Garden centres keep asking us for a small kettle charcoal grill for people with a terrace or a bit of lawn, and we have nothing to offer them. Think 50,000 a year, around 50 euros in the shop, which means about 18 euros leaving our gate. It should cook for four: at least 1,000 cm² of clear grate, 65 mm of headroom over the middle with the lid on, and no dropping a 22 mm sausage through. Allow for 4 kg of food spread over the grate and up to 1.5 kg of charcoal.

The cooking surface should be 500 to 650 mm off the ground. The whole thing stays under 800 mm high, stands within a 600 mm paving slab and weighs under 5 kg. Fully loaded, it mustn't tip on an 8 degree slope. One person should be able to move it cold over grass with one hand. People will also drag it, so allow 20 N of scrape, either way, where it touches the ground. The heat has to be adjustable with the lid on, right down to smothering the fire. The controls should need less than 15 N and stay where they're put. The lid must be safe to open with a bare hand. Ash mustn't land on the patio, and it should be easy to empty. It lives outside from spring to autumn.

We have presses, moulding machines, tube and wire benders, a machine shop, welding and a paint line. Nearby firms do casting, spinning, enamelling, plating, laser cutting and extrusion, and we buy standard hardware.

# The design

**What the fire and the food ask for**

Loaded, the grill holds 4 kg of food and 1.5 kg of charcoal. With about 4 kg of its own, that makes 9.5 kg, or 93 N on the ground. The fire sets the harder condition: I assume 700 °C at the charcoal grate, where mild steel keeps about 23% of its yield, some 54 MPa.

I start from a 410 mm cooking grate. That is 1,320 cm² in all, and about 1,130 cm² between two lifting handles. Eighteen bars of 2.5 mm wire at 22 mm pitch leave gaps of 19.5 mm. Under a spread 40 N the longest bar carries 2.7 N over 406 mm, so 137 Nmm on a section modulus of 1.53 mm³, or 90 MPa. A 3.5 mm hairpin brace underneath shares out an uneven load.

The charcoal grate is 322 mm across, with 3 mm bars and 16 mm gaps. Its longest bar takes 1.1 N over 318 mm, which gives 17 MPa. With 2 mm wire that would be 57 MPa, above the hot yield, so the thicker bars earn their mass. Between the two grates I leave 85 mm, about 9 litres. At 0.25 kg per litre, 1.5 kg of charcoal needs 6.

**Two thin shells**

The bowl and lid are the largest pieces, about 0.48 m² of sheet. In 0.5 mm steel they weigh 1.9 kg. In 0.8 mm they would weigh 3.0 kg and take the grill just past 5 kg, so it is 0.5 mm. Stainless would survive outdoors uncoated, but it costs more than the price allows. I choose DC01EK, an enamelling steel, with vitreous enamel. Spinning would avoid draw dies, but at 50,000 a year of each shell the press's shorter time per piece matters more. Both are blanked, drawn, restruck, trimmed and pierced. The enamel wants generous bends, so no corner of either profile is tighter than 1.5 mm, three thicknesses.

The bowl gets a ledge for each grate and a turned-down lip 436 mm across. The lid's skirt has a 439 mm bore and centres on that lip, while its flange lies on the rim. A hinge would keep the lid off the grass, but it adds a hinge, a stay and their fitting. The price decides for a lift-off lid. Laid hot on the grass it can burn a child, so it hangs on the bowl's rim by a hook inside it. This is a 14 mm strap of 0.8 mm stainless under both nuts of the lid handle, where it can't turn. Its bent end has 13 mm of room for the 10 mm rim and reaches 7 mm down beside the cooking grate. The lid's 9.4 N bend it at about 85 MPa and act 210 mm from the middle of the grill. Midway between the side handles, that leaves the grill standing to about 10° loaded and 9° empty. Over the wheels the empty grill would tip at about 6°, so the leaflet shows the lid hung at a side. A leaflet can't prevent it, so this hazard stays open: the hook must fit only at the sides, or the axle must go further out.

The lid's crown is pressed down into a hollow, where the handle stands. Fingers get 35 mm of room, yet the handle rises only 24 mm above the dome. It is moulded phenolic, as are the two side handles. The side handles stand on 2 mm mica washers, which slow the heat from the wall.

**Air in, air out**

Air enters by three 25 mm holes in the floor, 1,470 mm² in all, and leaves by three 14.5 mm holes in the lid, 495 mm². A sliding gate needs guides that can jam with ash. A rotating disc needs one screw. Below, a painted 100 mm disc turns with a wire lever. It is open with the lever midway between two legs and shut when the lever meets either one, 54° away. The hole centres are then 29 mm apart, so solid metal overlaps each hole by 4 mm. Above, a stainless disc with a finger tab closes in 60°. A wave washer under a lock nut gives each disc its friction, which has to hold it where it is set.

**Standing on a slope, rolling on grass**

Four legs rock on paving, so I use three. Taking the grill's own centre of mass at about 480 mm, the fuel at 530 and the food at 600, the loaded centre lies near 540 mm. Vertical legs from the same places under the bowl would put a tipping edge within 55 mm of the middle, and it would go over at 6° or less. Splayed legs put the axle 101 mm out. With the slight offset of the mass towards the wheels, that gives a little over 10°.

Two legs carry wheels and the third a soft cap, which acts as the brake on level ground. On 8° with the wheels downhill it can't: the loaded grill pulls with 13 N, and the cap presses down with only about 6 N. Both wheels need a lock, and that need is still missed. A bolt through each leg could catch the ribs in the wheel's back. How it stays both in and out, and still moves with less than 15 N, has to be worked out. Small castors would sink into a lawn, so the wheels are 144 mm across. They are moulded polypropylene on a 6 mm axle. Lifting the cold grill by the handle over the plain leg takes about 40 N × 101/330, or 12 N.

The legs are 19 × 0.5 mm tube. Dragging puts 20 N on the foot, which is 8.7 Nm at the leg's top and 66 MPa in the tube. The 0.5 mm bowl is the weaker side. Fixed over the tube's own 19 mm, that moment becomes a couple of about 460 N. I weld a drawn 0.8 mm socket to the bowl, about 55 mm across at its rim, and the couple falls to 160 N. All three sockets share one set of draw dies; only the trim differs. An M6 screw from inside the bowl clamps each leg end-on into its socket. The legs go on after enamelling, so the furnace takes bowls and not tall stands.

Low down, the axle holds the wheel legs at their spacing. A 3.5 mm wire hooks into the plain leg and stops it spreading. Two V-shaped wires and a short cross wire, welded on, make a light shelf with no rated load.

**Ash**

A 300 mm dish hangs 90 mm below the floor. Separate brackets would add parts. Three hooked slots use the legs themselves: as the legs spread downwards, the hooks cannot slide lower. A lift and a twist free the dish. Embers can fall through both grate and floor, and I estimate 250 to 330 °C in the sheet under one, still to be tested. Zinc bears about 200 °C, so the dish is bare 430 stainless, 0.4 mm thick, although galvanised sheet is cheaper.

**Bought parts and assembly**

Screws, nuts, washers and threaded inserts are standard. The top vent's screw and nut, and the loose washers and nuts at the wet hubs, are stainless.

The axle and shelf wires are welded, then plated as one. The capped plain leg is hooked on and the wheel legs slide onto the axle. The bowl, already carrying its sockets, damper and side handles, drops onto the three legs and is screwed down. Wheels, ash dish, grates and lid follow.

**Check against the brief**

- Clear grate: met, about 1,130 cm² between the handles.
- Headroom: met, 73 mm under the lid's hook.
- Sausages: met, 19.5 mm gaps.
- Food and fuel: met by calculation for spread loads, at 90 MPa and 17 MPa in the bars if they carry everything without the braces. The cooking bars would yield at about 110 MPa even at 600 °C, the charcoal bars at 54 MPa at 700 °C. Slow sagging of the hot charcoal grate over many fires is to be tested.
- Cooking height: met, 582 mm.
- Height and footprint: met, 713 mm high and about 500 × 440 mm.
- Mass: met, about 4 kg. The heavy charcoal grate and the grate handles are part of that.
- Slope: met, a little over 10° with the food centred. With the food 50 mm towards the wheels it is just over 8°, too close for estimated heights: the centre of mass must be measured, and the axle moved out if it falls short. Staying put with the wheels downhill is missed until they lock.
- Moving: 12 N lifts one end, which one hand can do. Rolling on grass is to be tested.
- Dragging: the leg bears it by calculation, at about 100 MPa with its share of the weight added, against a yield of 235 MPa. The thin bowl round the socket and the cap's hold on the tube are to be tested.
- Control forces, and whether the discs stay put: to be tested. Both depend on how far the lock nuts are run on.
- Smothering: to be tested. There is no gasket, so the flatness of the two rims is the seal.
- Bare-handed lid: to be tested, also after hanging beside the open fire, as the hook's strap leads heat to the handle's screws. The hook's hold in wind and under a knock is to be tested too.
- Ash: met in still air, as the dish covers all the floor holes and comes off by hand. Wind is to be tested.
- Outdoor life: to be tested. The charcoal grate is only oiled and will rust, since no plating lasts in the coals. If it doesn't last from spring to autumn, it needs thicker bars or stainless ones. The zinc-plated washers inside the bowl and the handle's nuts inside the lid get too hot for zinc and must become stainless.
- Price: not costed. Whether it leaves the gate at 18 euros has to be worked out before release. The lift-off lid, thin enamelled steel, shared socket dies and standard hardware serve it.

Two weak spots remain. I estimate about 195 °C at the side handles' post ends and 245 °C at their inserts with a full fire, at or past the limit of cookware phenolic, so this needs a fire test. I don't expect a pass, so I count the side handles as missed, and a cracked handle can drop the grill: the posts must stand further out, on thin stainless brackets whose length is still to be worked out. The model below has neither these brackets, nor the wheel locks, nor a cure for the lid hung over the wheels, and all three hold up its release. The cooking grate's handles get as hot as the grate and need a glove, and a hard sideways knock on one can bend a bar, so their feet need a stiffer hold than the two outer bars give.

design.py (build123d, millimetres) builds the pieces and their assembly, and ends with product, the parts list, where each made piece names the folder of its shop programs.

FILE: design.py
"""Kettle charcoal grill, 44 cm: bowl and lid on three legs, with two wheels, an ash dish and a wire shelf."""
from collections import namedtuple
from functools import cache
from math import acos, asin, atan, cos, degrees, hypot, pi, radians, sin, sqrt, tan

from build123d import *


UP = (Align.CENTER, Align.CENTER, Align.MIN)
DOWN = (Align.CENTER, Align.CENTER, Align.MAX)
M4_CLEAR, M5_CLEAR, M6_CLEAR = 4.5, 5.5, 7
MICA_T, WAVE_T = 0.5, 0.5
M6_WASHER_T, BACKING_T = 1.6, 1.25
WAVE_GAP = 0.7  # a lock nut squeezes each wave washer to this height; the washers are drawn flat


def on_arc(arc, z):
    """The point (r, z) at height z on an arc (r and z of its centre, radius)."""
    return arc[0] + sqrt(arc[2] ** 2 - (z - arc[1]) ** 2), z


def normal_to(arc, z, azimuth):
    """A frame on the surface that the arc sweeps: z points out of it, x runs downhill."""
    return Rot(0, 0, azimuth) * Pos(on_arc(arc, z)[0], 0, z) * Rot(0, degrees(acos((z - arc[1]) / arc[2])), 0)


# Bowl and lid; heights are from the rim. A profile row is r, z, corner radius, radius of the arc to the next row.
RIM_Z, SHELL_T = 585, 0.5
DOME, WALL, BELLY = (68, -40, 146), (42, -5, 154), (20, 65, 220)
LID_R, SKIRT_H = 220, 8
LIP_R, LIP_H = 218, 6  # the bowl's turned-down lip, on which the lid's skirt centres; both edges lie open to the enamel
HOLLOW_Z = 86  # flat ring in the lid's hollow, under the handle's feet
COOK_LEDGE_Z = -9  # ledge of the cooking grate
COAL_LEDGE_Z, FLOOR_Z = -101, -152
LID_PROFILE = [(-10, 87.5, 0, 0), (42, 87.5, 4, 0), (45, HOLLOW_Z, 4, 0), (63, HOLLOW_Z, 10, 0), (*on_arc(DOME, 105), 20, DOME[2]),
               (*on_arc(DOME, SHELL_T), 3, 0), (LID_R, SHELL_T, 2.5, 0), (LID_R, -25, 0, 0), (-10, -25, 0, 0)]
BOWL_PROFILE = [(-10, FLOOR_Z, 0, 0), (*on_arc(BELLY, FLOOR_Z), 20, -BELLY[2]), (*on_arc(BELLY, -109), 4, 0), (155.5, COAL_LEDGE_Z, 2, 0),
                (*on_arc(WALL, COAL_LEDGE_Z), 3, -WALL[2]), (*on_arc(WALL, COOK_LEDGE_Z), 2.5, 0), (208, COOK_LEDGE_Z, 2.5, 0),
                (208.5, -SHELL_T, 2, 0), (LIP_R - SHELL_T, -SHELL_T, 1.5, 0), (LIP_R - SHELL_T, -LIP_H, 0, 0), (235, -LIP_H, 0, 0),
                (235, 20, 0, 0), (-10, 20, 0, 0)]

# Top vent, drawn shut
VENT_D, VENT_T, VENT_DISH_D, VENT_DISH_H = 68, 0.6, 58, 1.2
VENT_HOLE_D, VENT_HOLE_R, VENT_TURN = 14.5, 18.5, 60
TAB_W, TAB_ROOT, TAB_L, TAB_ANGLE, TAB_BEND_R = 17, 36, 14, 25, 1
VENT_SEAT = normal_to(DOME, 80, 208) * Pos(0, 0, 0.5)
VENT_HOLES, DISC_HOLES = (PolarLocations(VENT_HOLE_R, 3, start).local_locations for start in (0, VENT_TURN))

# Bottom damper: open with the lever midway between the wheel legs, shut when it meets either
DAMPER_D, DAMPER_T, AIR_HOLE_D, AIR_HOLE_R = 100, 1.2, 25, 32
AIR_HOLES = PolarLocations(AIR_HOLE_R, 3, 60).local_locations
LEVER_D, LEVER_Z, LEVER_POSE, LEVER_REACH = 3.5, 417, -21, 152
LOOP = [(-150, 7.5), (-80, 5.5), 9]
LEVER_START, CRANK_AT, CRANK_ANGLE, CRANK_R = 12, 56, 35, 5.5
DAMPER_Z = RIM_Z + FLOOR_Z - DAMPER_T
LEVER_DROP = DAMPER_Z - LEVER_D / 2 - LEVER_Z

# Handles
ARCH_L, ARCH_H, ARCH_W, ARCH_DRAFT, GAP_L, GAP_H = 133, 42, 31, 3, 92, 36.5
ARCH_SCREW_X = 54
ARCH_FOOT_H = 8  # seat of the sunk screws
STRAP_T, STRAP_W, STRAP_END, STRAP_GAP, STRAP_TIP = 0.8, 14, 75, 13, 7  # the lid's hook: a strap under the handle's nuts, bent to hang on the bowl's rim
ARCH_PANEL, ARCH_PANEL_DEPTH = [(47.5, 3, 1), (58.5, 3, 1), (48.5, 15, 30), (35, 26, 0.4)], 4
BAR_L, BAR_H, BAR_T, BAR_OUT = 140, 23, 8, 44
POST_D, POST_Z, POST_AZIMUTH, HANDLE_TILT = 14, -36, 15, 11
BAR_FRAME, BAR_RIB, BAR_RECESS, BAR_TAPER = 3, 2, 3.5, 12
POST_FLAT, HEAT_BREAK = 0.4, 2  # depth of the wall's flats, and the mica washers between them and the posts
BUSH_D, BUSH_L, BUSH_THREAD = 6, 10, 8.5  # M4 brass inserts, moulded into the posts square to the wall
POST_Y = 51.5
POST_ROOTS = [normal_to(WALL, POST_Z, side * POST_AZIMUTH) * Pos(0, 0, -POST_FLAT) for side in (1, -1)]
SIDE_HANDLE = Pos(POST_ROOTS[0].position.X, 0, POST_Z) * Rot(0, 90 + HANDLE_TILT, 0)
POST_ENDS = [SIDE_HANDLE.inverse() * root * Pos(0, 0, HEAT_BREAK) for root in POST_ROOTS]
WALL_HOLES = [Rot(0, 0, turn) * root for turn in (0, 180) for root in POST_ROOTS]

# Ash dish; heights are from its rim. Its three hooks hang on the spreading legs.
# Their tips curve inward, so that its weight keeps it locked: it is lifted and twisted to come off.
DISH_Z, DISH_R, DISH_T, HOOK_R, DISH_TWIST, DISH_LIFT = 343, 150, 0.4, 145, 14.5, 13
DISH_CURL_R, CURL_ANGLE = 1.2, 270  # its rolled rim
DISH_CURL_AT = DISH_R - DISH_CURL_R - DISH_T / 2
DISH_PROFILE = [(-60, -22.5, 0, 550), (60, -22.5, 4, 0), (65, -19, 3, 0), (74, -19, 20, 0), (142, 0, 4, 0), (165, 0, 0, 0), (165, 15, 0, 0), (-60, 15, 0, 0)]
DISH_SLOT = [(123, -11, 9), (HOOK_R, -11, 9), (HOOK_R, 11, 72), (141.5, 23, 1), (156, 25, 0), (147, 53, 0), (111, 41, 14)]

# Legs: all three pass the dish at the same radius. Each is screwed end-on into the well of a socket that is welded to the bowl.
TUBE_D, TUBE_T = 19, 0.5
PLAIN_LEAN, WHEEL_LEAN, WHEEL_AZIMUTH = 20, 14, 60
PLAIN_SEAT_Z, WHEEL_SEAT_Z, LEG_SEAT_R = 443, 446, 12  # flats in the bowl's floor
SOCKET_T, SOCKET_R, SOCKET_H, SOCKET_IN = 0.8, 28, 23, 2.5  # the cup stands a little inboard of its leg
SOCKET_PROFILE = [(-10, -SOCKET_H, 0, 0), (20, -SOCKET_H, 10, -80), (SOCKET_R, 13, 0, 0), (-10, 13, 0, 0)]
WELL_D, WELL_CORNER, WELL_LIP = 19.6, 1.6, 2.5  # well that takes the tube, with 0.3 of play once both are coated
DRAIN_D, DRAIN = 3, Pos(-12, 12.5, -SOCKET_H)  # on the low side of the cup
INSERT_L, INSERT_NOSE, INSERT_FLANGE = 10, 2, 1  # threaded insert, welded into each leg's top
TUBE_TOP = SOCKET_T + INSERT_NOSE + INSERT_FLANGE
CAP_D, CAP_H, CAP_FLOOR, CAP_EDGE, CAP_GRIP = 23, 18, 2.5, 4, 1
FLAT_Y, FLAT_L, FLAT_END, KNEE_R, AXLE_HOLE = 163, 36, 14, 80, 6.5


def leg_radius(lean, z):
    return HOOK_R - TUBE_D / 2 / cos(radians(lean)) + (DISH_Z - z) * tan(radians(lean))


def leg_frame(azimuth, lean, z):
    """A frame on a leg's axis at height z: z points up the leg, x outward."""
    return Rot(0, 0, azimuth) * Pos(leg_radius(lean, z), 0, z) * Rot(0, -lean, 0)


LEG_SEATS = [leg_frame(180, PLAIN_LEAN, PLAIN_SEAT_Z), *(leg_frame(side * WHEEL_AZIMUTH, WHEEL_LEAN, WHEEL_SEAT_Z) for side in (1, -1))]
FLOOR_SEATS = [Pos(0, 0, -RIM_Z) * seat * Rot(180, 0, 0) for seat in LEG_SEATS]
FOOT_Z = CAP_EDGE + (CAP_D / 2 - CAP_EDGE) * sin(radians(PLAIN_LEAN)) + (CAP_FLOOR - CAP_EDGE) * cos(radians(PLAIN_LEAN))
FOOT = leg_frame(180, PLAIN_LEAN, FOOT_Z)
PLAIN_L = (PLAIN_SEAT_Z - FOOT_Z) / cos(radians(PLAIN_LEAN)) - TUBE_TOP

# Wheels; heights are from the open inner face
WHEEL_R, WHEEL_W, WHEEL_Y, WHEEL_WALL, RIBS = 72, 26, 174, 2, 8
TREAD_WALL, GROOVES, GROOVE_W, TREAD_RIB_W, TREAD_RIB_H = 2, 90, 1.3, 2, 0.4
HUB_D, HUB_BORE, HUB_FROM, HUB_TO, WEB_Z, END_PLAY = 12, 6.3, -8.6, 20, 15, 0.3
RIB_FROM = 3  # the back ribs stand clear of the leg
RING_OUT, RING_IN, RING_T = 58.5, 43, 1.6
PEG_D, PEG_HOLE, PEG_TIP, HEAD_D, HEAD_H = 2.5, 2.75, 2.3, 4.5, 1.2  # pegs of the trim ring, heat-staked inside the wheel
PEGS = PolarLocations((RING_OUT + RING_IN) / 2, 4, 180 / RIBS).local_locations
RING_Z = WHEEL_W - RING_T + 0.3

# A slight knee above each wheel leg's flat sets it square to the axle
KNEE_ANGLE = degrees(asin(sin(radians(WHEEL_LEAN)) * sin(radians(WHEEL_AZIMUTH))))
SHIN_LEAN = degrees(atan(tan(radians(WHEEL_LEAN)) * cos(radians(WHEEL_AZIMUTH))))
KNEE_Z = DISH_Z - (FLAT_Y / sin(radians(WHEEL_AZIMUTH)) - leg_radius(WHEEL_LEAN, DISH_Z)) / tan(radians(WHEEL_LEAN))
SHIN_L = (KNEE_Z - WHEEL_R) / cos(radians(SHIN_LEAN))
THIGH_L = (WHEEL_SEAT_Z - KNEE_Z) / cos(radians(WHEEL_LEAN)) - TUBE_TOP
AXLE_X = FLAT_Y / tan(radians(WHEEL_AZIMUTH)) + SHIN_L * sin(radians(SHIN_LEAN))

# Shelf: wires are resistance-welded where they cross
AXLE_D, AXLE_L, AXLE_THREAD = 6, 406, 12
STOP_Y = FLAT_Y - TUBE_T - M6_WASHER_T
WIRE_D, TIE_D, WIRE_BEND_R, OVERHANG, SET_DOWN = 3, 3.5, 5, 4, 0.045
OUTER_V, INNER_V = (-198, 149), (-49, 76)  # x of the tip, half the span at the axle
CROSS_X, CROSS_L = -211, 36
HOOK_L, HOOK_HOLE = 12, 5  # hook inside the plain leg
HOOK_IN = TUBE_T / cos(radians(PLAIN_LEAN)) + HOOK_L * tan(radians(PLAIN_LEAN)) + TIE_D / 2 + 0.05
TIE_Z = WHEEL_R + (AXLE_D + TIE_D) / 2 - SET_DOWN
ON_TIE_Z = TIE_Z + (TIE_D + WIRE_D) / 2 - SET_DOWN
TIE_ENTRY = leg_radius(PLAIN_LEAN, TIE_Z) - TUBE_D / 2 / cos(radians(PLAIN_LEAN))
TIE_L = AXLE_X + OVERHANG + TIE_ENTRY + HOOK_IN
TIE_MOVES = [TIE_L - WIRE_BEND_R, (90, WIRE_BEND_R), HOOK_L - WIRE_BEND_R]
HOOK_HOLE_AT = (TIE_Z - FOOT_Z) / cos(radians(PLAIN_LEAN)) + TUBE_D / 2 * tan(radians(PLAIN_LEAN)) + 0.4

# Grates: a ring, a hairpin brace and pairs of bars
Grate = namedtuple("Grate", "d ring_wire bar_wire pairs pitch brace_r")
COOK_GRATE, COAL_GRATE = Grate(410, 3.5, 2.5, 9, 22, 70), Grate(322, 3.5, 3, 8, 19, 55)
GRIP_Y, GRIP_W, GRIP_H, GRIP_FOOT, GRIP_R = 157, 130, 35, 33, 5.5  # the cooking grate's handles; their feet cross its outer bars at the brace


def rounded(corners):
    """A face from corners (x, y, radius)."""
    with BuildSketch() as face:
        Polygon(*[c[:2] for c in corners], align=None)
        for x, y, radius in corners:
            if radius:
                fillet(face.vertices().sort_by_distance((x, y))[0], radius)
    return face.sketch


def form(profile, inset=0):
    """The body of revolution over which a sheet is drawn: its outer face, or with inset its inner one."""
    with BuildSketch() as section:
        with BuildLine():
            for a, b in zip(profile, profile[1:] + profile[:1]):
                RadiusArc(a[:2], b[:2], a[3]) if a[3] else Line(a[:2], b[:2])
        make_face()
        for r, z, radius, _ in profile:
            if radius:
                fillet(section.vertices().sort_by_distance((r, z))[0], radius)
        if inset:
            offset(amount=-inset)
        split(bisect_by=Plane.YZ)
    with BuildPart() as body:
        with BuildSketch(Plane.XZ):
            with BuildLine():
                for edge in section.edges():
                    Line(edge @ 0, edge @ 1) if edge.geom_type == GeomType.LINE else ThreePointArc(edge @ 0, edge @ 0.5, edge @ 1)
            make_face()
        revolve(axis=Axis.Z)
    return body.part


def seated(body, places, radius, inset):
    """The body with a flat round seat pressed out at each place."""
    seat = form([(-10, 0, 0, 0), (radius, 0, 2.5, 0), (radius + 12, -12, 0, 0), (-10, -12, 0, 0)], inset)
    with BuildPart() as part:
        add(body)
        with Locations(*places):
            add(seat)
        fillet(part.edges(Select.NEW), 2 + inset)
    return part.part


@cache
def lid_form(inset=0):
    return seated(form(LID_PROFILE, inset), [VENT_SEAT], VENT_D / 2 - 1, inset)


@cache
def bowl_form(inset=0):
    body = seated(form(BOWL_PROFILE, inset), FLOOR_SEATS, LEG_SEAT_R, inset)
    with BuildPart() as bowl:
        add(body)
        with Locations(*[hole * Pos(0, 0, -inset) for hole in WALL_HOLES]):
            Cylinder(POST_D, 2, align=UP, mode=Mode.SUBTRACT)
    return bowl.part


LID_HOLES = [(VENT_SEAT, M4_CLEAR), *((VENT_SEAT * at, VENT_HOLE_D) for at in VENT_HOLES),
             *((Pos(side * ARCH_SCREW_X, 0, HOLLOW_Z), M4_CLEAR) for side in (1, -1))]
BOWL_HOLES = [(Pos(0, 0, FLOOR_Z), M5_CLEAR), *((Pos(0, 0, FLOOR_Z) * at, AIR_HOLE_D) for at in AIR_HOLES),
              *((at, M6_CLEAR) for at in FLOOR_SEATS), *((at, M4_CLEAR + 0.5) for at in WALL_HOLES)]


def rolled_edge(t, start, radius, angle):
    """The sheet's edge from start (r, z), rolled outward and down about that middle radius."""
    with BuildPart() as edge:
        with BuildSketch(Plane.XZ):
            with BuildLine():
                JernArc(start, (1, 0), radius, -angle)
            trace(line_width=t)
        revolve(axis=Axis.Z)
    return edge.part


def make_lid():
    with BuildPart() as lid:
        add(lid_form())
        add(lid_form(SHELL_T), mode=Mode.SUBTRACT)
        split(bisect_by=Plane.XY.offset(-SKIRT_H))
        for place, d in LID_HOLES:
            with Locations(place):
                Cylinder(d / 2, 4, mode=Mode.SUBTRACT)
    return lid.part


def make_bowl():
    with BuildPart() as bowl:
        add(bowl_form())
        add(bowl_form(SHELL_T), mode=Mode.SUBTRACT)
        with Locations((0, 0, 1)):
            Cylinder(LIP_R, 2 - FLOOR_Z, align=DOWN, mode=Mode.INTERSECT)
        for place, d in BOWL_HOLES:
            with Locations(place):
                Cylinder(d / 2, 4, mode=Mode.SUBTRACT)
    return bowl.part


def make_ash_dish(curled=True):
    slot, curl = rounded(DISH_SLOT), rolled_edge(DISH_T, (DISH_CURL_AT, DISH_T / 2), DISH_CURL_R, CURL_ANGLE)
    with BuildPart() as dish:
        add(form(DISH_PROFILE))
        add(form(DISH_PROFILE, DISH_T), mode=Mode.SUBTRACT)
        with Locations((0, 0, 1)):
            Cylinder(DISH_CURL_AT if curled else DISH_CURL_AT + DISH_CURL_R * radians(CURL_ANGLE), 30, align=DOWN, mode=Mode.INTERSECT)
        if curled:
            add(curl)
        with BuildSketch():
            with PolarLocations(0, 3, WHEEL_AZIMUTH):
                add(slot)
        extrude(amount=15, both=True, mode=Mode.SUBTRACT)
    return dish.part


@cache
def socket_form(inset=0):
    """The well holds the tube outboard and on both flanks. Inboard it opens, so that the bowl drops straight onto its three legs."""
    flare = (SOCKET_H - TUBE_TOP) * tan(radians(PLAIN_LEAN))
    with BuildPart() as well:
        for z, reach in ((inset - SOCKET_T, 0.3), (-SOCKET_H, flare)):
            with BuildSketch(Plane.XY.offset(z)):
                with Locations((-reach / 2, 0)):
                    SlotCenterToCenter(reach, WELL_D + 2 * inset)
        loft(ruled=True)
        fillet(well.edges().group_by(Axis.Z)[-1], WELL_CORNER + inset)
    cup = Pos(-SOCKET_IN, 0, 0) * form(SOCKET_PROFILE, inset)
    with BuildPart() as body:
        add(cup)
        add(well.part, mode=Mode.SUBTRACT)
        fillet(body.edges(Select.NEW), WELL_LIP - inset)
    return body.part


def make_socket(leg):
    """A cup with a well for the tube; its rim lies on the bowl at the lean of that leg."""
    bowl = LEG_SEATS[leg].inverse() * Pos(0, 0, RIM_Z) * form(BOWL_PROFILE)
    outer, inner = socket_form(), socket_form(SOCKET_T)
    with BuildPart() as socket:
        add(outer)
        add(inner, mode=Mode.SUBTRACT)
        add(bowl, mode=Mode.SUBTRACT)
        Hole(M6_CLEAR / 2)
        with Locations(DRAIN):
            Hole(DRAIN_D / 2, 3)
    return socket.part


def make_vent_disc():
    """Its dished middle lies on the lid's seat; the finger tab points to +x."""
    dish_r, rise = VENT_DISH_D / 2, VENT_DISH_H
    underside = [(0, 0), (dish_r, 0), (dish_r + rise, rise), (VENT_D / 2, rise)]
    with BuildPart() as disc:
        with BuildSketch(Plane.XZ):
            Polygon(*underside, *[(r, z + VENT_T) for r, z in reversed(underside)], align=None)
        revolve(axis=Axis.Z)
        with BuildSketch(Plane.XY.offset(rise)):
            with Locations((TAB_ROOT, 0)):
                Rectangle(4, TAB_W, align=(Align.MAX, Align.CENTER))
        extrude(amount=VENT_T)
        bend = Axis((TAB_ROOT, 0, rise + VENT_T + TAB_BEND_R), (0, -1, 0))
        revolve(disc.faces().sort_by(Axis.X)[-1], bend, TAB_ANGLE)
        along = Axis((0, 0, 0), (cos(radians(TAB_ANGLE)), 0, sin(radians(TAB_ANGLE))))
        extrude(disc.faces().filter_by(along).sort_by(along)[-1], TAB_L)
        fillet(disc.edges().filter_by(GeomType.LINE).group_by(along)[-1].sort_by(SortBy.LENGTH)[:2], 1)
        Hole(M4_CLEAR / 2)
        with Locations(*DISC_HOLES):
            Hole(VENT_HOLE_D / 2)
    return disc.part


def make_damper_disc():
    with BuildPart() as disc:
        Cylinder(DAMPER_D / 2, DAMPER_T, align=UP)
        Hole(M5_CLEAR / 2)
        with Locations(*AIR_HOLES):
            Hole(AIR_HOLE_D / 2)
    return disc.part


def bent_wire(d, moves):
    """Wire from the origin along +x, bent in the xy plane. A move is a feed, or (angle, radius); + bends toward +y."""
    with BuildPart() as wire:
        with BuildLine():
            last = Line((0, 0), (moves[0], 0))
            for move in moves[1:]:
                last = JernArc(last @ 1, last % 1, move[1], move[0]) if isinstance(move, tuple) else Line(last @ 1, last @ 1 + (last % 1) * move)
        with BuildSketch(Plane.YZ):
            Circle(d / 2)
        sweep()
    return wire.part


def set_back(angle, radius):
    """What a bend takes off each of its two legs."""
    return radius * tan(radians(angle / 2))


def lever_moves():
    cut = set_back(CRANK_ANGLE, CRANK_R)
    return [CRANK_AT - LEVER_START - cut, (-CRANK_ANGLE, CRANK_R), LEVER_DROP / sin(radians(CRANK_ANGLE)) - 2 * cut, (CRANK_ANGLE, CRANK_R),
            LEVER_REACH - CRANK_AT - LEVER_DROP / tan(radians(CRANK_ANGLE)) - cut, *LOOP]


def make_damper_lever():
    return bent_wire(LEVER_D, lever_moves())


def v_shape(v):
    """Half the angle of a shelf V, and the length of an arm."""
    reach = AXLE_X - v[0] - WIRE_BEND_R
    half = atan(v[1] / reach) - asin(WIRE_BEND_R / hypot(reach, v[1]))
    return degrees(half), sqrt(reach ** 2 + v[1] ** 2 - WIRE_BEND_R ** 2) + OVERHANG


def v_moves(v):
    half, arm = v_shape(v)
    return [arm, (180 - 2 * half, WIRE_BEND_R), arm]


def v_place(v):
    """Its tip lies on the tie wire, its ends on the axle."""
    half, arm = v_shape(v)
    slope = degrees(atan((TIE_D - SET_DOWN) / (AXLE_X - v[0])))
    return Pos(v[0], 0, ON_TIE_Z) * Rot(0, slope, 0) * Pos(WIRE_BEND_R, 0, 0) * Rot(0, 0, 180 + half) * Pos(-arm, -WIRE_BEND_R, 0)


def make_shelf_v(v):
    return bent_wire(WIRE_D, v_moves(v))


def make_tie_wire():
    return bent_wire(TIE_D, TIE_MOVES)


def make_rod(d, length):
    """Straight wire along x, centred."""
    with BuildPart() as rod:
        Cylinder(d / 2, length, rotation=(0, 90, 0))
    return rod.part


def make_axle():
    """M6 at both ends."""
    with BuildPart() as axle:
        Cylinder(AXLE_D / 2, AXLE_L, rotation=(0, 90, 0))
        chamfer(axle.edges().filter_by(GeomType.CIRCLE), 0.5)
    return axle.part


def ring_radius(grate):
    return (grate.d - grate.ring_wire) / 2


def bar_length(grate, n):
    """Bar n, counted from the middle, reaches just past the crown of the ring."""
    return round(2 * sqrt((grate.d / 2) ** 2 - ((n + 0.5) * grate.pitch) ** 2))


def brace_start(grate):
    """Its ends butt against the inside of the ring, this far from the middle."""
    return sqrt((grate.d / 2 - grate.ring_wire + SET_DOWN) ** 2 - (grate.brace_r + grate.ring_wire / 2) ** 2)


def brace_moves(grate):
    arm = brace_start(grate) + ring_radius(grate) - grate.ring_wire + SET_DOWN - grate.brace_r
    return [arm, (180, grate.brace_r), arm]

def make_grate_brace(grate):
    """A hairpin under the bars: two cross rods in one wire."""
    return bent_wire(grate.ring_wire, brace_moves(grate))


def make_cooking_handle():
    """A loop that stands across x, on two feet that point to +y."""
    half = [(GRIP_W / 2, 0, GRIP_H), (GRIP_W / 2, 0, 0), (GRIP_W / 2, GRIP_FOOT, 0)]
    with BuildPart() as handle:
        with BuildLine():
            FilletPolyline(*[(-x, y, z) for x, y, z in reversed(half)], *half, radius=GRIP_R)
        with BuildSketch(Plane((-GRIP_W / 2, GRIP_FOOT, 0), z_dir=(0, -1, 0))):
            Circle(COOK_GRATE.ring_wire / 2)
        sweep()
    return handle.part


def make_grate_ring(grate):
    with BuildPart() as ring:
        Torus(ring_radius(grate), grate.ring_wire / 2)
    return ring.part


def make_plain_leg():
    with BuildPart() as leg:
        with BuildSketch():
            Circle(TUBE_D / 2)
            Circle(TUBE_D / 2 - TUBE_T, mode=Mode.SUBTRACT)
        extrude(amount=PLAIN_L)
        with BuildSketch(Plane.YZ):
            with Locations((0, HOOK_HOLE_AT)):
                Circle(HOOK_HOLE / 2)
        extrude(amount=-TUBE_D, mode=Mode.SUBTRACT)
    return leg.part

def make_wheel_leg():
    """The origin is the axle hole; x is the axle, pointing outward."""
    flat_w, flat_top = pi * (TUBE_D - TUBE_T) / 2 + TUBE_T, FLAT_L - FLAT_END
    round_z = flat_top + 1.2 * TUBE_D
    top = (-THIGH_L * sin(radians(KNEE_ANGLE)), 0, SHIN_L + THIGH_L * cos(radians(KNEE_ANGLE)))
    with BuildPart() as leg:
        with BuildSketch(Plane.XY.offset(-FLAT_END)):
            SlotOverall(flat_w, 2 * TUBE_T, rotation=90)
        extrude(amount=FLAT_L)
        for wall, mode in ((0, Mode.ADD), (TUBE_T, Mode.SUBTRACT)):
            with BuildSketch(Plane.XY.offset(flat_top)):
                SlotOverall(flat_w - 2 * wall, max(2 * (TUBE_T - wall), 0.05), rotation=90)
            with BuildSketch(Plane.XY.offset(round_z)):
                SlotOverall(TUBE_D - 2 * wall + 0.01, TUBE_D - 2 * wall, rotation=90)
            loft(ruled=True, mode=mode)
        with BuildLine():
            FilletPolyline((0, 0, round_z), (0, 0, SHIN_L), top, radius=KNEE_R)
        with BuildSketch(Plane.XY.offset(round_z)):
            Circle(TUBE_D / 2)
            Circle(TUBE_D / 2 - TUBE_T, mode=Mode.SUBTRACT)
        sweep()
        Cylinder(AXLE_HOLE / 2, 4, rotation=(0, 90, 0), mode=Mode.SUBTRACT)
    return leg.part


def make_foot_cap():
    """Soft, and stretched over the tube; the origin is the floor on which the tube stands."""
    with BuildPart() as cap:
        with BuildSketch(Plane.XY.offset(-CAP_FLOOR)):
            Circle(CAP_D / 2)
        extrude(amount=CAP_H, taper=-1)
        fillet(cap.edges().sort_by(Axis.Z)[0], CAP_EDGE)
        with BuildSketch():
            Circle((TUBE_D - CAP_GRIP) / 2)
        extrude(amount=CAP_H, taper=-0.7, mode=Mode.SUBTRACT)
    return cap.part


def arch(length, height):
    """The side view of an arch that stands on z = 0."""
    with BuildSketch() as face:
        with BuildLine():
            Bezier((-length / 2, 0), (-0.23 * length, height * 4 / 3), (0.23 * length, height * 4 / 3), (length / 2, 0))
            Line((length / 2, 0), (-length / 2, 0))
        make_face()
    return face.sketch


def arch_underside():
    """The lid's hollow and the room for the fingers."""
    gap = arch(GAP_L, GAP_H)
    with BuildPart() as room:
        add(Pos(0, 0, -HOLLOW_Z) * form(LID_PROFILE))
        extrude(Plane.XZ * gap, ARCH_W, both=True)
    return room.part


def arch_panels(side):
    """The sunk panels in one side of the feet."""
    outline = rounded(ARCH_PANEL)
    with BuildPart() as panels:
        with BuildSketch(Plane.XZ.offset(side * (ARCH_W / 2 - ARCH_PANEL_DEPTH))):
            add(outline)
            mirror(about=Plane.YZ)
        extrude(amount=ARCH_W, dir=(0, -side, 0), taper=-2)
    return panels.part


def make_lid_handle():
    outline, underside, panels = arch(ARCH_L, ARCH_H), arch_underside(), [arch_panels(side) for side in (1, -1)]
    with BuildPart() as handle:
        extrude(Plane.XZ * outline, ARCH_W, both=True)
        with BuildSketch():
            Rectangle(ARCH_L + 20, ARCH_W)
        extrude(amount=ARCH_H + 1, taper=ARCH_DRAFT, mode=Mode.INTERSECT)
        fillet(handle.edges().filter_by(GeomType.LINE, reverse=True), 2.5)
        add([underside, *panels], mode=Mode.SUBTRACT)
        with Locations((ARCH_SCREW_X, 0, ARCH_FOOT_H), (-ARCH_SCREW_X, 0, ARCH_FOOT_H)):
            Cone(4.2, 4.7, 25, align=UP, mode=Mode.SUBTRACT)
            Cone(M4_CLEAR / 2, M4_CLEAR / 2 + 0.15, ARCH_FOOT_H, align=DOWN, mode=Mode.SUBTRACT)
    return handle.part


def make_lid_hook():
    """The strap lies along x with its top at z = 0; its +x end is the hook."""
    t, start, tip, low = STRAP_T, -ARCH_SCREW_X - 6, STRAP_END - STRAP_T - STRAP_TIP, -STRAP_GAP - 2 * STRAP_T
    outline = rounded([(start, 0, 0), (STRAP_END, 0, 1 + t), (STRAP_END, low, 1 + t), (tip, low, 0),
                       (tip, low + t, 0), (STRAP_END - t, low + t, 1), (STRAP_END - t, -t, 1), (start, -t, 0)])
    with BuildPart() as hook:
        extrude(Plane.XZ * outline, STRAP_W / 2, both=True)
        fillet(hook.edges().filter_by(Axis.Z).sort_by(Axis.X)[:4], 3)
        with Locations((ARCH_SCREW_X, 0, 0), (-ARCH_SCREW_X, 0, 0)):
            Hole(M4_CLEAR / 2)
    return hook.part


def make_handle_insert(tapped=True):
    """Blind, with a groove that anchors it. Its knurl is left off"""
    with BuildPart() as insert:
        Cylinder(BUSH_D / 2, BUSH_L, align=UP)
        with BuildSketch(Plane.XY.offset(BUSH_L / 2)):
            Circle(BUSH_D / 2)
            Circle(BUSH_D / 2 - 0.4, mode=Mode.SUBTRACT)
        extrude(amount=1, both=True, mode=Mode.SUBTRACT)
        if tapped:
            Cylinder(2, BUSH_THREAD, align=UP, mode=Mode.SUBTRACT)
    return insert.part


def make_side_handle():
    """z runs from the bowl's wall out along the posts; the bar lies along y."""
    groove, insert = (BAR_H - BAR_RIB) / 2 - BAR_FRAME, make_handle_insert(tapped=False)
    with BuildPart() as handle:
        with BuildSketch(Plane.XY.offset(BAR_OUT)):
            RectangleRounded(BAR_H, BAR_L, 3.5)
        extrude(amount=-BAR_T, taper=BAR_TAPER)
        fillet(handle.edges().group_by(Axis.Z)[0], 1.5)
        with Locations((0, POST_Y, -4), (0, -POST_Y, -4)):
            Cone(POST_D / 2 - 0.5, POST_D / 2 + 0.5, BAR_OUT - BAR_T + 4, align=UP)
        with BuildSketch(Plane.XY.offset(BAR_OUT)):
            with GridLocations(groove + BAR_RIB, 0, 2, 1):
                RectangleRounded(groove, BAR_L - 2 * BAR_FRAME, 1.5)
        extrude(amount=-BAR_RECESS, taper=4, mode=Mode.SUBTRACT)
        with Locations(*POST_ENDS):
            Cylinder(POST_D, POST_D, align=DOWN, mode=Mode.SUBTRACT)
            add(insert, mode=Mode.SUBTRACT)
    return handle.part


def wheel_rib(side_view, low, high):
    """A radial rib with that outline, whose thickness runs from low at the wheel's back to high at its face."""
    with BuildPart() as rib:
        with BuildSketch(Plane.YZ):
            Polygon((-low / 2, 0), (low / 2, 0), (high / 2, WHEEL_W), (-high / 2, WHEEL_W), align=None)
        extrude(amount=WHEEL_R)
        with BuildSketch(Plane.XZ):
            Polygon(*side_view, align=None)
        extrude(amount=WHEEL_WALL, both=True, mode=Mode.INTERSECT)
    return rib.part


# A line through the middle of the wheel's walls, from the hub to the tread
WHEEL_MIDWALL = [(HUB_D / 2 - 1, WEB_Z - 1), (RING_IN, WEB_Z - 1), (RING_IN + 1, RING_Z - 1), (RING_OUT + 1, RING_Z - 1),
                 (RING_OUT + 2, WHEEL_W - 1), (WHEEL_R - 2.2, WHEEL_W - 1)]


def make_wheel():
    mid, hub_r, bore_r, shoulder = WHEEL_W / 2, HUB_D / 2, HUB_BORE / 2, WHEEL_R - 0.7
    web_back, seat_back, face_back = WEB_Z - WHEEL_WALL, RING_Z - WHEEL_WALL, WHEEL_W - WHEEL_WALL
    half_rib = [(WHEEL_R - TREAD_RIB_H, TREAD_RIB_W / 2), (WHEEL_R - 0.05, TREAD_RIB_W / 2)]
    tread_rib = [*((r, mid - z, 0) for r, z in half_rib), (WHEEL_R, mid, 0), *((r, mid + z, 0) for r, z in reversed(half_rib))]
    section = rounded([
        (bore_r + 0.25, HUB_FROM, 0), (hub_r - 0.5, HUB_FROM, 0), (hub_r, web_back, 0), (RING_IN + 1, web_back, 3),
        (RING_IN + WHEEL_WALL, seat_back, 0), (RING_OUT + 1.5, seat_back, 0), (RING_OUT + 3, face_back, 0),
        (shoulder - TREAD_WALL - 0.5, face_back, 1), (shoulder - TREAD_WALL, 0, 0), (shoulder, 0, 0), *tread_rib, (shoulder, WHEEL_W, 1.5),
        (RING_OUT + 0.5, WHEEL_W, 0), (RING_OUT + 0.4, RING_Z, 0), (RING_IN, RING_Z, 0), (RING_IN - 1, WEB_Z, 1),
        (hub_r, WEB_Z, 0), (hub_r - 0.2, HUB_TO, 0), (bore_r + 0.1, HUB_TO, 0), (bore_r, WEB_Z - 1, 0)])
    back_rib = wheel_rib([(hub_r - 1, RIB_FROM), (WHEEL_R - 2.2, RIB_FROM), *reversed(WHEEL_MIDWALL)], 0.8, 1.35)
    front_rib = wheel_rib([(hub_r - 1, WEB_Z - 0.5), (RING_IN + 0.5, WEB_Z - 0.5), (RING_IN + 0.5, seat_back), (hub_r - 1, HUB_TO - 1)], 2, 1.2)
    with BuildPart() as groove:
        with BuildSketch(Plane.XY.offset(mid + TREAD_RIB_W / 2)):
            with Locations((WHEEL_R - 0.1, 0)):
                Rectangle(2, GROOVE_W)
        extrude(amount=mid, taper=-1.5)
        mirror(about=Plane.XY.offset(mid))
    with BuildPart() as wheel:
        revolve(Plane.XZ * section, Axis.Z)
        with PolarLocations(0, RIBS):
            add([back_rib, front_rib])
        with Locations(*[Pos(0, 0, RING_Z) * peg for peg in PEGS]):
            Hole(PEG_HOLE / 2)
        with PolarLocations(0, GROOVES, 180 / GROOVES):
            add(groove.part, mode=Mode.SUBTRACT)
    return wheel.part


def make_trim_ring(staked=True):
    with BuildPart() as ring:
        with BuildSketch():
            Circle(RING_OUT)
            Circle(RING_IN, mode=Mode.SUBTRACT)
        extrude(amount=RING_T, taper=5)
        with Locations(*PEGS):
            if staked:
                Cylinder(PEG_D / 2, WHEEL_WALL, align=DOWN)
                with Locations((0, 0, -WHEEL_WALL)):
                    Cylinder(HEAD_D / 2, HEAD_H, align=DOWN)
            else:
                Cone(PEG_TIP / 2, PEG_D / 2, WHEEL_WALL + HEAD_H * (2 * HEAD_D / (PEG_D + PEG_TIP)) ** 2, align=DOWN)
    return ring.part


def make_screw(d, length, head_d, head_h):
    """Pan head with a cross recess."""
    with BuildPart() as screw:
        Cylinder(head_d / 2, head_h, align=UP)
        fillet(screw.edges().sort_by(Axis.Z)[-1], head_h * 0.55)
        with Locations((0, 0, head_h)):
            Box(d, d / 5, d, mode=Mode.SUBTRACT)
            Box(d / 5, d, d, mode=Mode.SUBTRACT)
        Cylinder(d / 2, length, align=DOWN)
    return screw.part


def make_nut(d, flats, height, collar=0):
    with BuildPart() as nut:
        with BuildSketch():
            RegularPolygon(flats / 2, 6, major_radius=False)
        extrude(amount=height)
        if collar:
            Cylinder(flats * 0.47, height + collar, align=UP)
            fillet(nut.edges().sort_by(Axis.Z)[-1], 0.8)
        Hole(d / 2)
    return nut.part


def make_washer(bore, outside, thickness):
    with BuildPart() as washer:
        Cylinder(outside / 2, thickness, align=UP)
        Hole(bore / 2)
    return washer.part


def make_tube_insert():
    """M6, for 19 x 0.5 tube: the nose bears on the socket, and the tube's end is welded to the flange."""
    with BuildPart() as insert:
        Cylinder(8, INSERT_NOSE, align=DOWN)
        with Locations((0, 0, -INSERT_NOSE)):
            Cylinder(TUBE_D / 2, INSERT_FLANGE, align=DOWN)
            Cylinder(TUBE_D / 2 - TUBE_T - 0.1, INSERT_L - INSERT_NOSE, align=DOWN)
        Hole(3)
    return insert.part


if __name__ == "__main__":
    rim, flip = Pos(0, 0, RIM_Z), Rot(180, 0, 0)
    vent = rim * VENT_SEAT
    damper = Pos(0, 0, DAMPER_Z) * Rot(0, 0, LEVER_POSE)
    arch_feet = [rim * Pos(side * ARCH_SCREW_X, 0, HOLLOW_Z) for side in (1, -1)]
    under_feet = [foot * Pos(0, 0, -SHELL_T) * flip for foot in arch_feet]
    side_places = [rim * Rot(0, 0, turn) * SIDE_HANDLE for turn in (0, 180)]
    post_flats = [rim * hole for hole in WALL_HOLES]
    wall_holes = [flat * Pos(0, 0, -SHELL_T) * flip for flat in post_flats]
    leg_holes = [seat * Pos(0, 0, SHELL_T) for seat in LEG_SEATS]
    hubs = [Pos(AXLE_X, 0, WHEEL_R) * Rot(-90 * side, 0, 0) for side in (1, -1)]
    shins = [Pos(AXLE_X, side * FLAT_Y, WHEEL_R) * Rot(0, -SHIN_LEAN, 0) * Rot(0, 0, 90 * side) for side in (1, -1)]
    cook = rim * Pos(0, 0, COOK_LEDGE_Z + SHELL_T + COOK_GRATE.ring_wire / 2)
    coal = rim * Pos(0, 0, COAL_LEDGE_Z + SHELL_T + COAL_GRATE.ring_wire / 2)

    def bars(place, grate, n):
        bar = make_rod(grate.bar_wire, bar_length(grate, n))
        return [place * Pos(0, side * (n + 0.5) * grate.pitch, (grate.ring_wire + grate.bar_wire) / 2 - SET_DOWN) * bar for side in (1, -1)]

    def brace(place, grate):
        return place * Rot(0, 0, 90) * Pos(-brace_start(grate), -grate.brace_r, 0) * make_grate_brace(grate)

    grip = Pos(0, GRIP_Y, COOK_GRATE.ring_wire + COOK_GRATE.bar_wire - 2 * SET_DOWN)
    side_handle, wheel_socket, wheel_leg, wheel, trim_ring = make_side_handle(), make_socket(1), make_wheel_leg(), make_wheel(), make_trim_ring()
    insert, leg_screw, leg_washer = make_tube_insert(), make_screw(6, 12, 12, 4.6), make_washer(6.4, 18, M6_WASHER_T)
    arch_screw, m4_nut = make_screw(4, 16, 8, 3.1), make_nut(4, 7, 3.2, 1)
    side_screw, backing, bush = make_screw(4, 10, 8, 3.1), make_washer(4.3, 20, BACKING_T), make_handle_insert()
    small_mica, large_mica = make_washer(4.3, 9, MICA_T), make_washer(4.3, 13, HEAT_BREAK)
    axle_washer, axle_nut = make_washer(6.4, 12, M6_WASHER_T), make_nut(6, 10, 5.2, 1.8)
    assembly = Compound(children=[
        rim * make_bowl(),  # Bowl-1
        rim * make_lid(),  # Lid-1
        rim * Pos(0, 0, HOLLOW_Z) * make_lid_handle(),  # Lid handle-1
        *[foot * Pos(0, 0, ARCH_FOOT_H) * arch_screw for foot in arch_feet],  # Lid handle screw
        *[hole * small_mica for hole in under_feet],  # Small mica washer
        rim * Pos(0, 0, HOLLOW_Z - SHELL_T - MICA_T) * make_lid_hook(),  # Lid hook-1
        *[hole * Pos(0, 0, MICA_T + STRAP_T) * m4_nut for hole in under_feet],  # Lid handle nut
        vent * make_vent_disc(),  # Vent disc-1
        vent * Pos(0, 0, VENT_T) * make_screw(4, 8, 8, 3.1),  # Vent screw-1
        vent * Pos(0, 0, -SHELL_T) * flip * make_washer(4.3, 9, WAVE_T),  # Vent wave washer-1
        vent * Pos(0, 0, -SHELL_T - WAVE_GAP) * flip * m4_nut,  # Vent nut-1
        *[place * side_handle for place in side_places],  # Side handle
        *[flat * Pos(0, 0, HEAT_BREAK) * bush for flat in post_flats],  # Side handle insert
        *[flat * large_mica for flat in post_flats],  # Large mica washer
        *[hole * backing for hole in wall_holes],  # Side handle washer
        *[hole * Pos(0, 0, BACKING_T) * side_screw for hole in wall_holes],  # Side handle screw
        damper * make_damper_disc(),  # Damper disc-1
        damper * Pos(LEVER_START, 0, SET_DOWN - LEVER_D / 2) * Rot(90, 0, 0) * make_damper_lever(),  # Damper lever-1
        damper * Pos(0, 0, DAMPER_T + SHELL_T) * make_screw(5, 10, 9.5, 3.7),  # Damper screw-1
        damper * flip * make_washer(5.3, 10, WAVE_T),  # Damper wave washer-1
        damper * Pos(0, 0, -WAVE_GAP) * flip * make_nut(5, 8, 4, 1.1),  # Damper nut-1
        LEG_SEATS[0] * make_socket(0),  # Plain leg socket-1
        *[seat * wheel_socket for seat in LEG_SEATS[1:]],  # Wheel leg socket
        *[seat * Pos(0, 0, -SOCKET_T) * insert for seat in LEG_SEATS],  # Tube insert
        *[hole * leg_washer for hole in leg_holes],  # Leg washer
        *[hole * Pos(0, 0, M6_WASHER_T) * leg_screw for hole in leg_holes],  # Leg screw
        FOOT * make_plain_leg(),  # Plain leg-1
        FOOT * make_foot_cap(),  # Foot cap-1
        *[shin * wheel_leg for shin in shins],  # Wheel leg
        Pos(0, 0, DISH_Z) * make_ash_dish(),  # Ash dish-1
        Pos(AXLE_X, 0, WHEEL_R) * Rot(0, 0, 90) * make_axle(),  # Axle-1
        *[hub * Pos(0, 0, STOP_Y) * axle_washer for hub in hubs],  # Axle stop
        Pos(AXLE_X + OVERHANG, 0, TIE_Z) * Rot(0, 0, 180) * Rot(-90, 0, 0) * make_tie_wire(),  # Tie wire-1
        v_place(OUTER_V) * make_shelf_v(OUTER_V),  # Outer shelf wire-1
        v_place(INNER_V) * make_shelf_v(INNER_V),  # Inner shelf wire-1
        Pos(CROSS_X, 0, ON_TIE_Z) * Rot(0, 0, 90) * make_rod(WIRE_D, CROSS_L),  # Cross wire-1
        *[hub * Pos(0, 0, FLAT_Y + TUBE_T) * axle_washer for hub in hubs],  # Axle washer
        *[hub * Pos(0, 0, WHEEL_Y) * wheel for hub in hubs],  # Wheel
        *[hub * Pos(0, 0, WHEEL_Y + RING_Z) * trim_ring for hub in hubs],  # Trim ring
        *[hub * Pos(0, 0, WHEEL_Y + HUB_TO + END_PLAY) * axle_nut for hub in hubs],  # Axle nut
        cook * make_grate_ring(COOK_GRATE),  # Cooking ring-1
        brace(cook, COOK_GRATE),  # Cooking brace-1
        *[cook * Rot(0, 0, turn) * grip * make_cooking_handle() for turn in (0, 180)],  # Cooking handle
        *bars(cook, COOK_GRATE, 0),  # Cooking bar A
        *bars(cook, COOK_GRATE, 1),  # Cooking bar B
        *bars(cook, COOK_GRATE, 2),  # Cooking bar C
        *bars(cook, COOK_GRATE, 3),  # Cooking bar D
        *bars(cook, COOK_GRATE, 4),  # Cooking bar E
        *bars(cook, COOK_GRATE, 5),  # Cooking bar F
        *bars(cook, COOK_GRATE, 6),  # Cooking bar G
        *bars(cook, COOK_GRATE, 7),  # Cooking bar H
        *bars(cook, COOK_GRATE, 8),  # Cooking bar I
        coal * make_grate_ring(COAL_GRATE),  # Charcoal ring-1
        brace(coal, COAL_GRATE),  # Charcoal brace-1
        *bars(coal, COAL_GRATE, 0),  # Charcoal bar A
        *bars(coal, COAL_GRATE, 1),  # Charcoal bar B
        *bars(coal, COAL_GRATE, 2),  # Charcoal bar C
        *bars(coal, COAL_GRATE, 3),  # Charcoal bar D
        *bars(coal, COAL_GRATE, 4),  # Charcoal bar E
        *bars(coal, COAL_GRATE, 5),  # Charcoal bar F
        *bars(coal, COAL_GRATE, 6),  # Charcoal bar G
        *bars(coal, COAL_GRATE, 7),  # Charcoal bar H
    ])

    def made(material, finish, *names):
        return {name: {"folder": name.lower().replace(" ", "_"), "material": material, "finish": finish} for name in names}

    def both(name):
        return [f"{name}-1", f"{name}-2"]

    def hardware(name, *thread, material="steel", finish="zinc steel"):
        """A standard part; thread is its d, pitch and the z at which it ends."""
        threads = [{"male": False, "d": thread[0], "pitch": thread[1], "from": [0, 0, 0], "to": [0, 0, thread[2]]}] if thread else []
        return {"bought": name, "material": material, "finish": finish, "threads": threads}

    def mica(size):
        return {"bought": f"mica washer {size}", "material": "mica", "finish": "#2e2c2a plastic", "grams": 0.2}

    def wave(size):
        """Stainless, so that it keeps its spring on the hot shell."""
        return {"bought": f"DIN137 {size}", "material": "stainless spring steel 301", "finish": "stainless steel"}

    def stainless(name, *thread):
        """Grade A2, in the vent's steam and at the wet hubs; the nuts come waxed against galling."""
        part = hardware(name, *thread) if thread else {"bought": name}
        return {**part, "material": "stainless steel 304", "finish": "stainless steel"}

    def grate_bars(name, grate):
        return [f"{name} bar {chr(65 + n)}" for n in range(grate.pairs)]

    def grate_welds(name, grate):
        frame = [f"{name} ring-1", f"{name} brace-1"]
        return [[*frame, "weld"], *([bar, under, "weld"] for kind in grate_bars(name, grate) for bar in both(kind) for under in frame)]

    def grate_steps(name, grate, *more):
        return [{"group": name, "steps": [{"put": [f"{name} ring-1"]}, put([f"{name} brace-1"], up),
                                          put([bar for kind in grate_bars(name, grate) for bar in both(kind)], up), *more]}, put([f"@{name}"], up, 200)]

    def put(copies, way, travel=30):
        return {"put": copies, "from": list(way), "travel": travel}

    def axis(place):
        return Plane(place).z_dir

    up, down, steel = Vector(0, 0, 1), Vector(0, 0, -1), "mild steel S235"
    legs, sockets = ["Plain leg-1", *both("Wheel leg")], ["Plain leg socket-1", *both("Wheel leg socket")]
    lever_swing = WHEEL_AZIMUTH - degrees(asin((TUBE_D + LEVER_D) / 2 / leg_radius(WHEEL_LEAN, LEVER_Z)))
    lever_range = [-lever_swing - LEVER_POSE, lever_swing - LEVER_POSE]
    hook_centre = [WIRE_BEND_R - TIE_ENTRY - HOOK_IN, 0, TIE_Z - WIRE_BEND_R]
    product = {
        "name": "Kettle charcoal grill, 44 cm",
        "yearly": 50000,

        "pieces": {
            **made("steel DC01", "black enamel paint", "Bowl", "Lid", "Plain leg socket", "Wheel leg socket"),
            **made("bakelite", "black plastic", "Lid handle", "Side handle"),  # mineral-filled phenolic of cookware grade
            **made("stainless steel 430", "stainless steel", "Vent disc", "Lid hook"),
            **made("steel DC01", "black paint", "Damper disc"),  # silicone stove paint on disc and lever
            **made("structural steel S355", "black paint", "Damper lever"),
            **made(steel, "black paint", "Plain leg", "Wheel leg"),
            **made("TPE", "black plastic", "Foot cap"),
            **made("stainless steel 430", "stainless steel", "Ash dish"),  # bare, as embers fall on it
            **made("PP", "black plastic", "Wheel"),
            "Trim ring": {"folder": "trim_ring", "material": "PP", "finish": "#d4d6da plastic", "set": True},
            **made(steel, "zinc steel", "Axle", "Tie wire", "Outer shelf wire", "Inner shelf wire", "Cross wire"),
            **made(steel, "steel", "Charcoal ring", "Charcoal brace", *grate_bars("Charcoal", COAL_GRATE)),  # only oiled: no plating lasts in the coals
            **made(steel, "chrome", "Cooking ring", "Cooking brace", "Cooking handle", *grate_bars("Cooking", COOK_GRATE)),
            "Lid handle screw": {"bought": "ISO7045 M4x16", "finish": "blackened steel"},
            "Lid handle nut": hardware("all-metal lock nut DIN 980 M4", 4, 0.7, 4.2),
            "Small mica washer": mica(f"4.3 x 9 x {MICA_T}"), "Large mica washer": mica(f"4.3 x 13 x {HEAT_BREAK}"),
            "Vent screw": stainless("ISO7045 M4x8"), "Vent wave washer": wave("M4"),
            "Vent nut": stainless("all-metal lock nut DIN 980 M4", 4, 0.7, 4.2),
            "Side handle screw": {"bought": "ISO7045 M4x10"}, "Side handle washer": hardware(f"fender washer 4.3 x 20 x {BACKING_T}"),
            "Side handle insert": hardware("blind knurled moulding insert DIN 16903 M4", 4, 0.7, BUSH_THREAD, material="brass C360", finish="brass"),
            "Damper screw": {"bought": "ISO7045 M5x10"}, "Damper wave washer": wave("M5"),
            "Damper nut": hardware("all-metal lock nut DIN 980 M5", 5, 0.8, 5.1),
            "Tube insert": hardware("unplated weld insert M6 with flange, for 19 mm tube", 6, 1, -INSERT_L, material=steel, finish="black paint"),
            "Leg screw": {"bought": "ISO7045 M6x12"}, "Leg washer": hardware("large washer ISO 7093 M6"),
            "Axle stop": hardware("unplated washer ISO 7089 M6", material=steel),  # plated with the shelf
            "Axle washer": stainless("ISO7089 M6"), "Axle nut": stainless("ISO7040 M6"),
        },
        "bodies": {
            "stand": ["Bowl-1"],
            "lid": ["Lid-1", "Lid handle-1", *both("Lid handle screw"), *both("Small mica washer"), "Lid hook-1", *both("Lid handle nut"),
                    "Vent screw-1", "Vent wave washer-1", "Vent nut-1"],
            "vent": ["Vent disc-1"], "damper": ["Damper disc-1", "Damper lever-1"],
            "far wheel": ["Wheel-1", "Trim ring-1"], "near wheel": ["Wheel-2", "Trim ring-2"],
        },
        "joins": [
            *grate_welds("Cooking", COOK_GRATE), *grate_welds("Charcoal", COAL_GRATE),
            *[[f"Cooking handle-{n}", f"{kind}-{n}", "weld"] for n in (1, 2) for kind in grate_bars("Cooking", COOK_GRATE)[-2:]],
            ["Cooking ring-1", "Bowl-1", "rests"], ["Charcoal ring-1", "Bowl-1", "rests"], *[["Ash dish-1", leg, "rests"] for leg in legs],
            *[[name, "Axle-1", "weld"] for name in ("Tie wire-1", "Outer shelf wire-1", "Inner shelf wire-1", *both("Axle stop"))],
            *[[name, "Tie wire-1", "weld"] for name in ("Cross wire-1", "Outer shelf wire-1", "Inner shelf wire-1")],
            # The tie wire also hooks through the plain leg's wall; on the axle, each wheel leg and its wheel lie between a stop and a nut.
            ["Damper lever-1", "Damper disc-1", "weld"], ["Foot cap-1", "Plain leg-1", "press"],
            *[[f"Tube insert-{n}", leg, "weld"] for n, leg in enumerate(legs, 1)],
            *[[socket, "Bowl-1", "weld"] for socket in sockets],  # round the rim, in a jig that sets each leg's lean, before the enamel
            *[[f"Side handle-{(n + 1) // 2}", f"Side handle insert-{n}", "overmould"] for n in range(1, 5)],
            *[[ring, hub, "stake"] for ring, hub in zip(both("Trim ring"), both("Wheel"))],
        ],
        "joints": [
            {"name": "lid", "type": "slide", "on": "stand", "moves": "lid", "at": [0, 0, RIM_Z], "axis": up, "range": [0, 220], "loose": True},
            {"name": "vent", "type": "hinge", "on": "lid", "moves": "vent", "at": vent.position, "axis": axis(vent), "holds_by": ["Vent disc-1", "Lid-1"]},
            {"name": "damper", "type": "hinge", "on": "stand", "moves": "damper", "at": damper.position, "axis": up, "range": lever_range,
             "holds_by": ["Damper wave washer-1", "Damper disc-1"]},
            *[{"name": name, "type": "hinge", "on": "stand", "moves": name, "at": (hub * Pos(0, 0, WHEEL_Y)).position, "axis": [0, 1, 0]}
              for name, hub in zip(("far wheel", "near wheel"), hubs)],
        ],
        "stops": [{"joint": "damper", "at": at, "between": ["Damper lever-1", leg]} for at, leg in zip(lever_range, ("Wheel leg-2", "Wheel leg-1"))],
        "rolls": {"along": [1, 0, 0], "wheels": [["far wheel", "Wheel-1"], ["near wheel", "Wheel-2"]]},
        "order": [
            {"put": ["Axle-1"]}, *[put([stop], axis(hub), 60) for stop, hub in zip(both("Axle stop"), hubs)],
            put(["Tie wire-1"], up), put(["Outer shelf wire-1", "Inner shelf wire-1", "Cross wire-1"], up),  # then plated as one
            {"group": "plain leg", "steps": [{"put": ["Plain leg-1"]}, put(["Tube insert-1"], axis(FOOT)), put(["Foot cap-1"], -axis(FOOT))]},
            {"put": ["@plain leg"], "turn": {"at": hook_centre, "axis": [0, -1, 0], "angle": 90}, "from": down, "travel": 40},
            *[step for n in (1, 2) for step in (
                {"group": f"wheel leg {n}", "steps": [{"put": [legs[n]]}, put([f"Tube insert-{n + 1}"], axis(LEG_SEATS[n]))]},
                put([f"@wheel leg {n}"], axis(hubs[n - 1]), 60))],
            {"group": "bowl", "steps": [
                {"put": ["Bowl-1"]}, *[put([socket], -axis(seat)) for socket, seat in zip(sockets, LEG_SEATS)],  # then enamelled as one
                {"group": "damper", "steps": [{"put": ["Damper disc-1"]}, put(["Damper lever-1"], down)]}, put(["@damper"], down),
                put(["Damper screw-1"], up), put(["Damper wave washer-1"], down), put(["Damper nut-1"], down),
                *[put([f"Large mica washer-{n}"], axis(flat)) for n, flat in enumerate(post_flats, 1)],
                *[step for n, place in enumerate(side_places, 1) for step in (
                    {"group": f"handle {n}", "steps": [{"put": [f"Side handle insert-{2 * n - 1}", f"Side handle insert-{2 * n}"]}, put([f"Side handle-{n}"], axis(place))]},
                    put([f"@handle {n}"], axis(place)))],
                *[put([f"{name}-{n}"], axis(hole)) for n, hole in enumerate(wall_holes, 1) for name in ("Side handle washer", "Side handle screw")]]},
            put(["@bowl"], up, 80),
            *[put([f"{name}-{n}"], axis(hole)) for n, hole in enumerate(leg_holes, 1) for name in ("Leg washer", "Leg screw")],
            *[step for n, hub in enumerate(hubs, 1) for step in (
                {"group": f"wheel {n}", "steps": [{"put": [f"Wheel-{n}"]}, put([f"Trim ring-{n}"], axis(hub))]},
                put([f"Axle washer-{n}"], axis(hub), 60), put([f"@wheel {n}"], axis(hub), 60), put([f"Axle nut-{n}"], axis(hub)))],
            {"put": ["Ash dish-1"], "at": [0, 0, DISH_Z], "lead": -DISH_LIFT * 360 / DISH_TWIST,
             "path": [[0, 0, DISH_LIFT], [0, 0, -195], [-55, 78, 0], [-170, 320, 0]]},
            *grate_steps("Charcoal", COAL_GRATE), *grate_steps("Cooking", COOK_GRATE, put(both("Cooking handle"), up)),
            {"group": "lid", "steps": [
                {"put": ["Lid-1"]}, put(["Lid handle-1"], up), put(both("Lid handle screw"), up, 40),
                put(both("Small mica washer"), down), put(["Lid hook-1"], down), put(both("Lid handle nut"), down),
                put(["Vent disc-1"], axis(vent)), put(["Vent screw-1"], axis(vent)), put(["Vent wave washer-1"], -axis(vent)), put(["Vent nut-1"], -axis(vent))]},
            put(["@lid"], up, 40),
        ],
        "show": [{"move": {"roll": 150}, "seconds": 1.2}, {"move": {"damper": lever_range[1]}, "seconds": 0.8}, {"move": {"damper": -LEVER_POSE}, "seconds": 0.6},
                 {"move": {"lid": 220}, "seconds": 1.3}, {"move": {"lid": 0}, "seconds": 1.3}, {"move": {"vent": VENT_TURN}, "seconds": 0.8}],
        "carries": [{"on": [bar for kind in grate_bars("Cooking", COOK_GRATE) for bar in both(kind)], "newtons": 40},
                    {"on": [bar for kind in grate_bars("Charcoal", COAL_GRATE) for bar in both(kind)], "newtons": 15}],
        "spec": {
            "size": [None, 440, 720], "grams": 3960, "hot": {"Charcoal bar A-1": 700},
            "loads": [{"joint": "damper", "newtons": 15}, {"on": "Foot cap-1", "newtons": 20, "way": [1, 0, 0]}],  # the foot, when the grill is dragged
            "flows": [{"of": "air", "in": (rim * Pos(0, 0, FLOOR_Z + 4) * AIR_HOLES[0]).position, "out": (vent * VENT_HOLES[0] * Pos(0, 0, -4)).position, "bore": 12,
                       "open": {"damper": -LEVER_POSE, "vent": VENT_TURN}, "shut": {"damper": lever_range[0], "vent": 0}}],
        },
    }
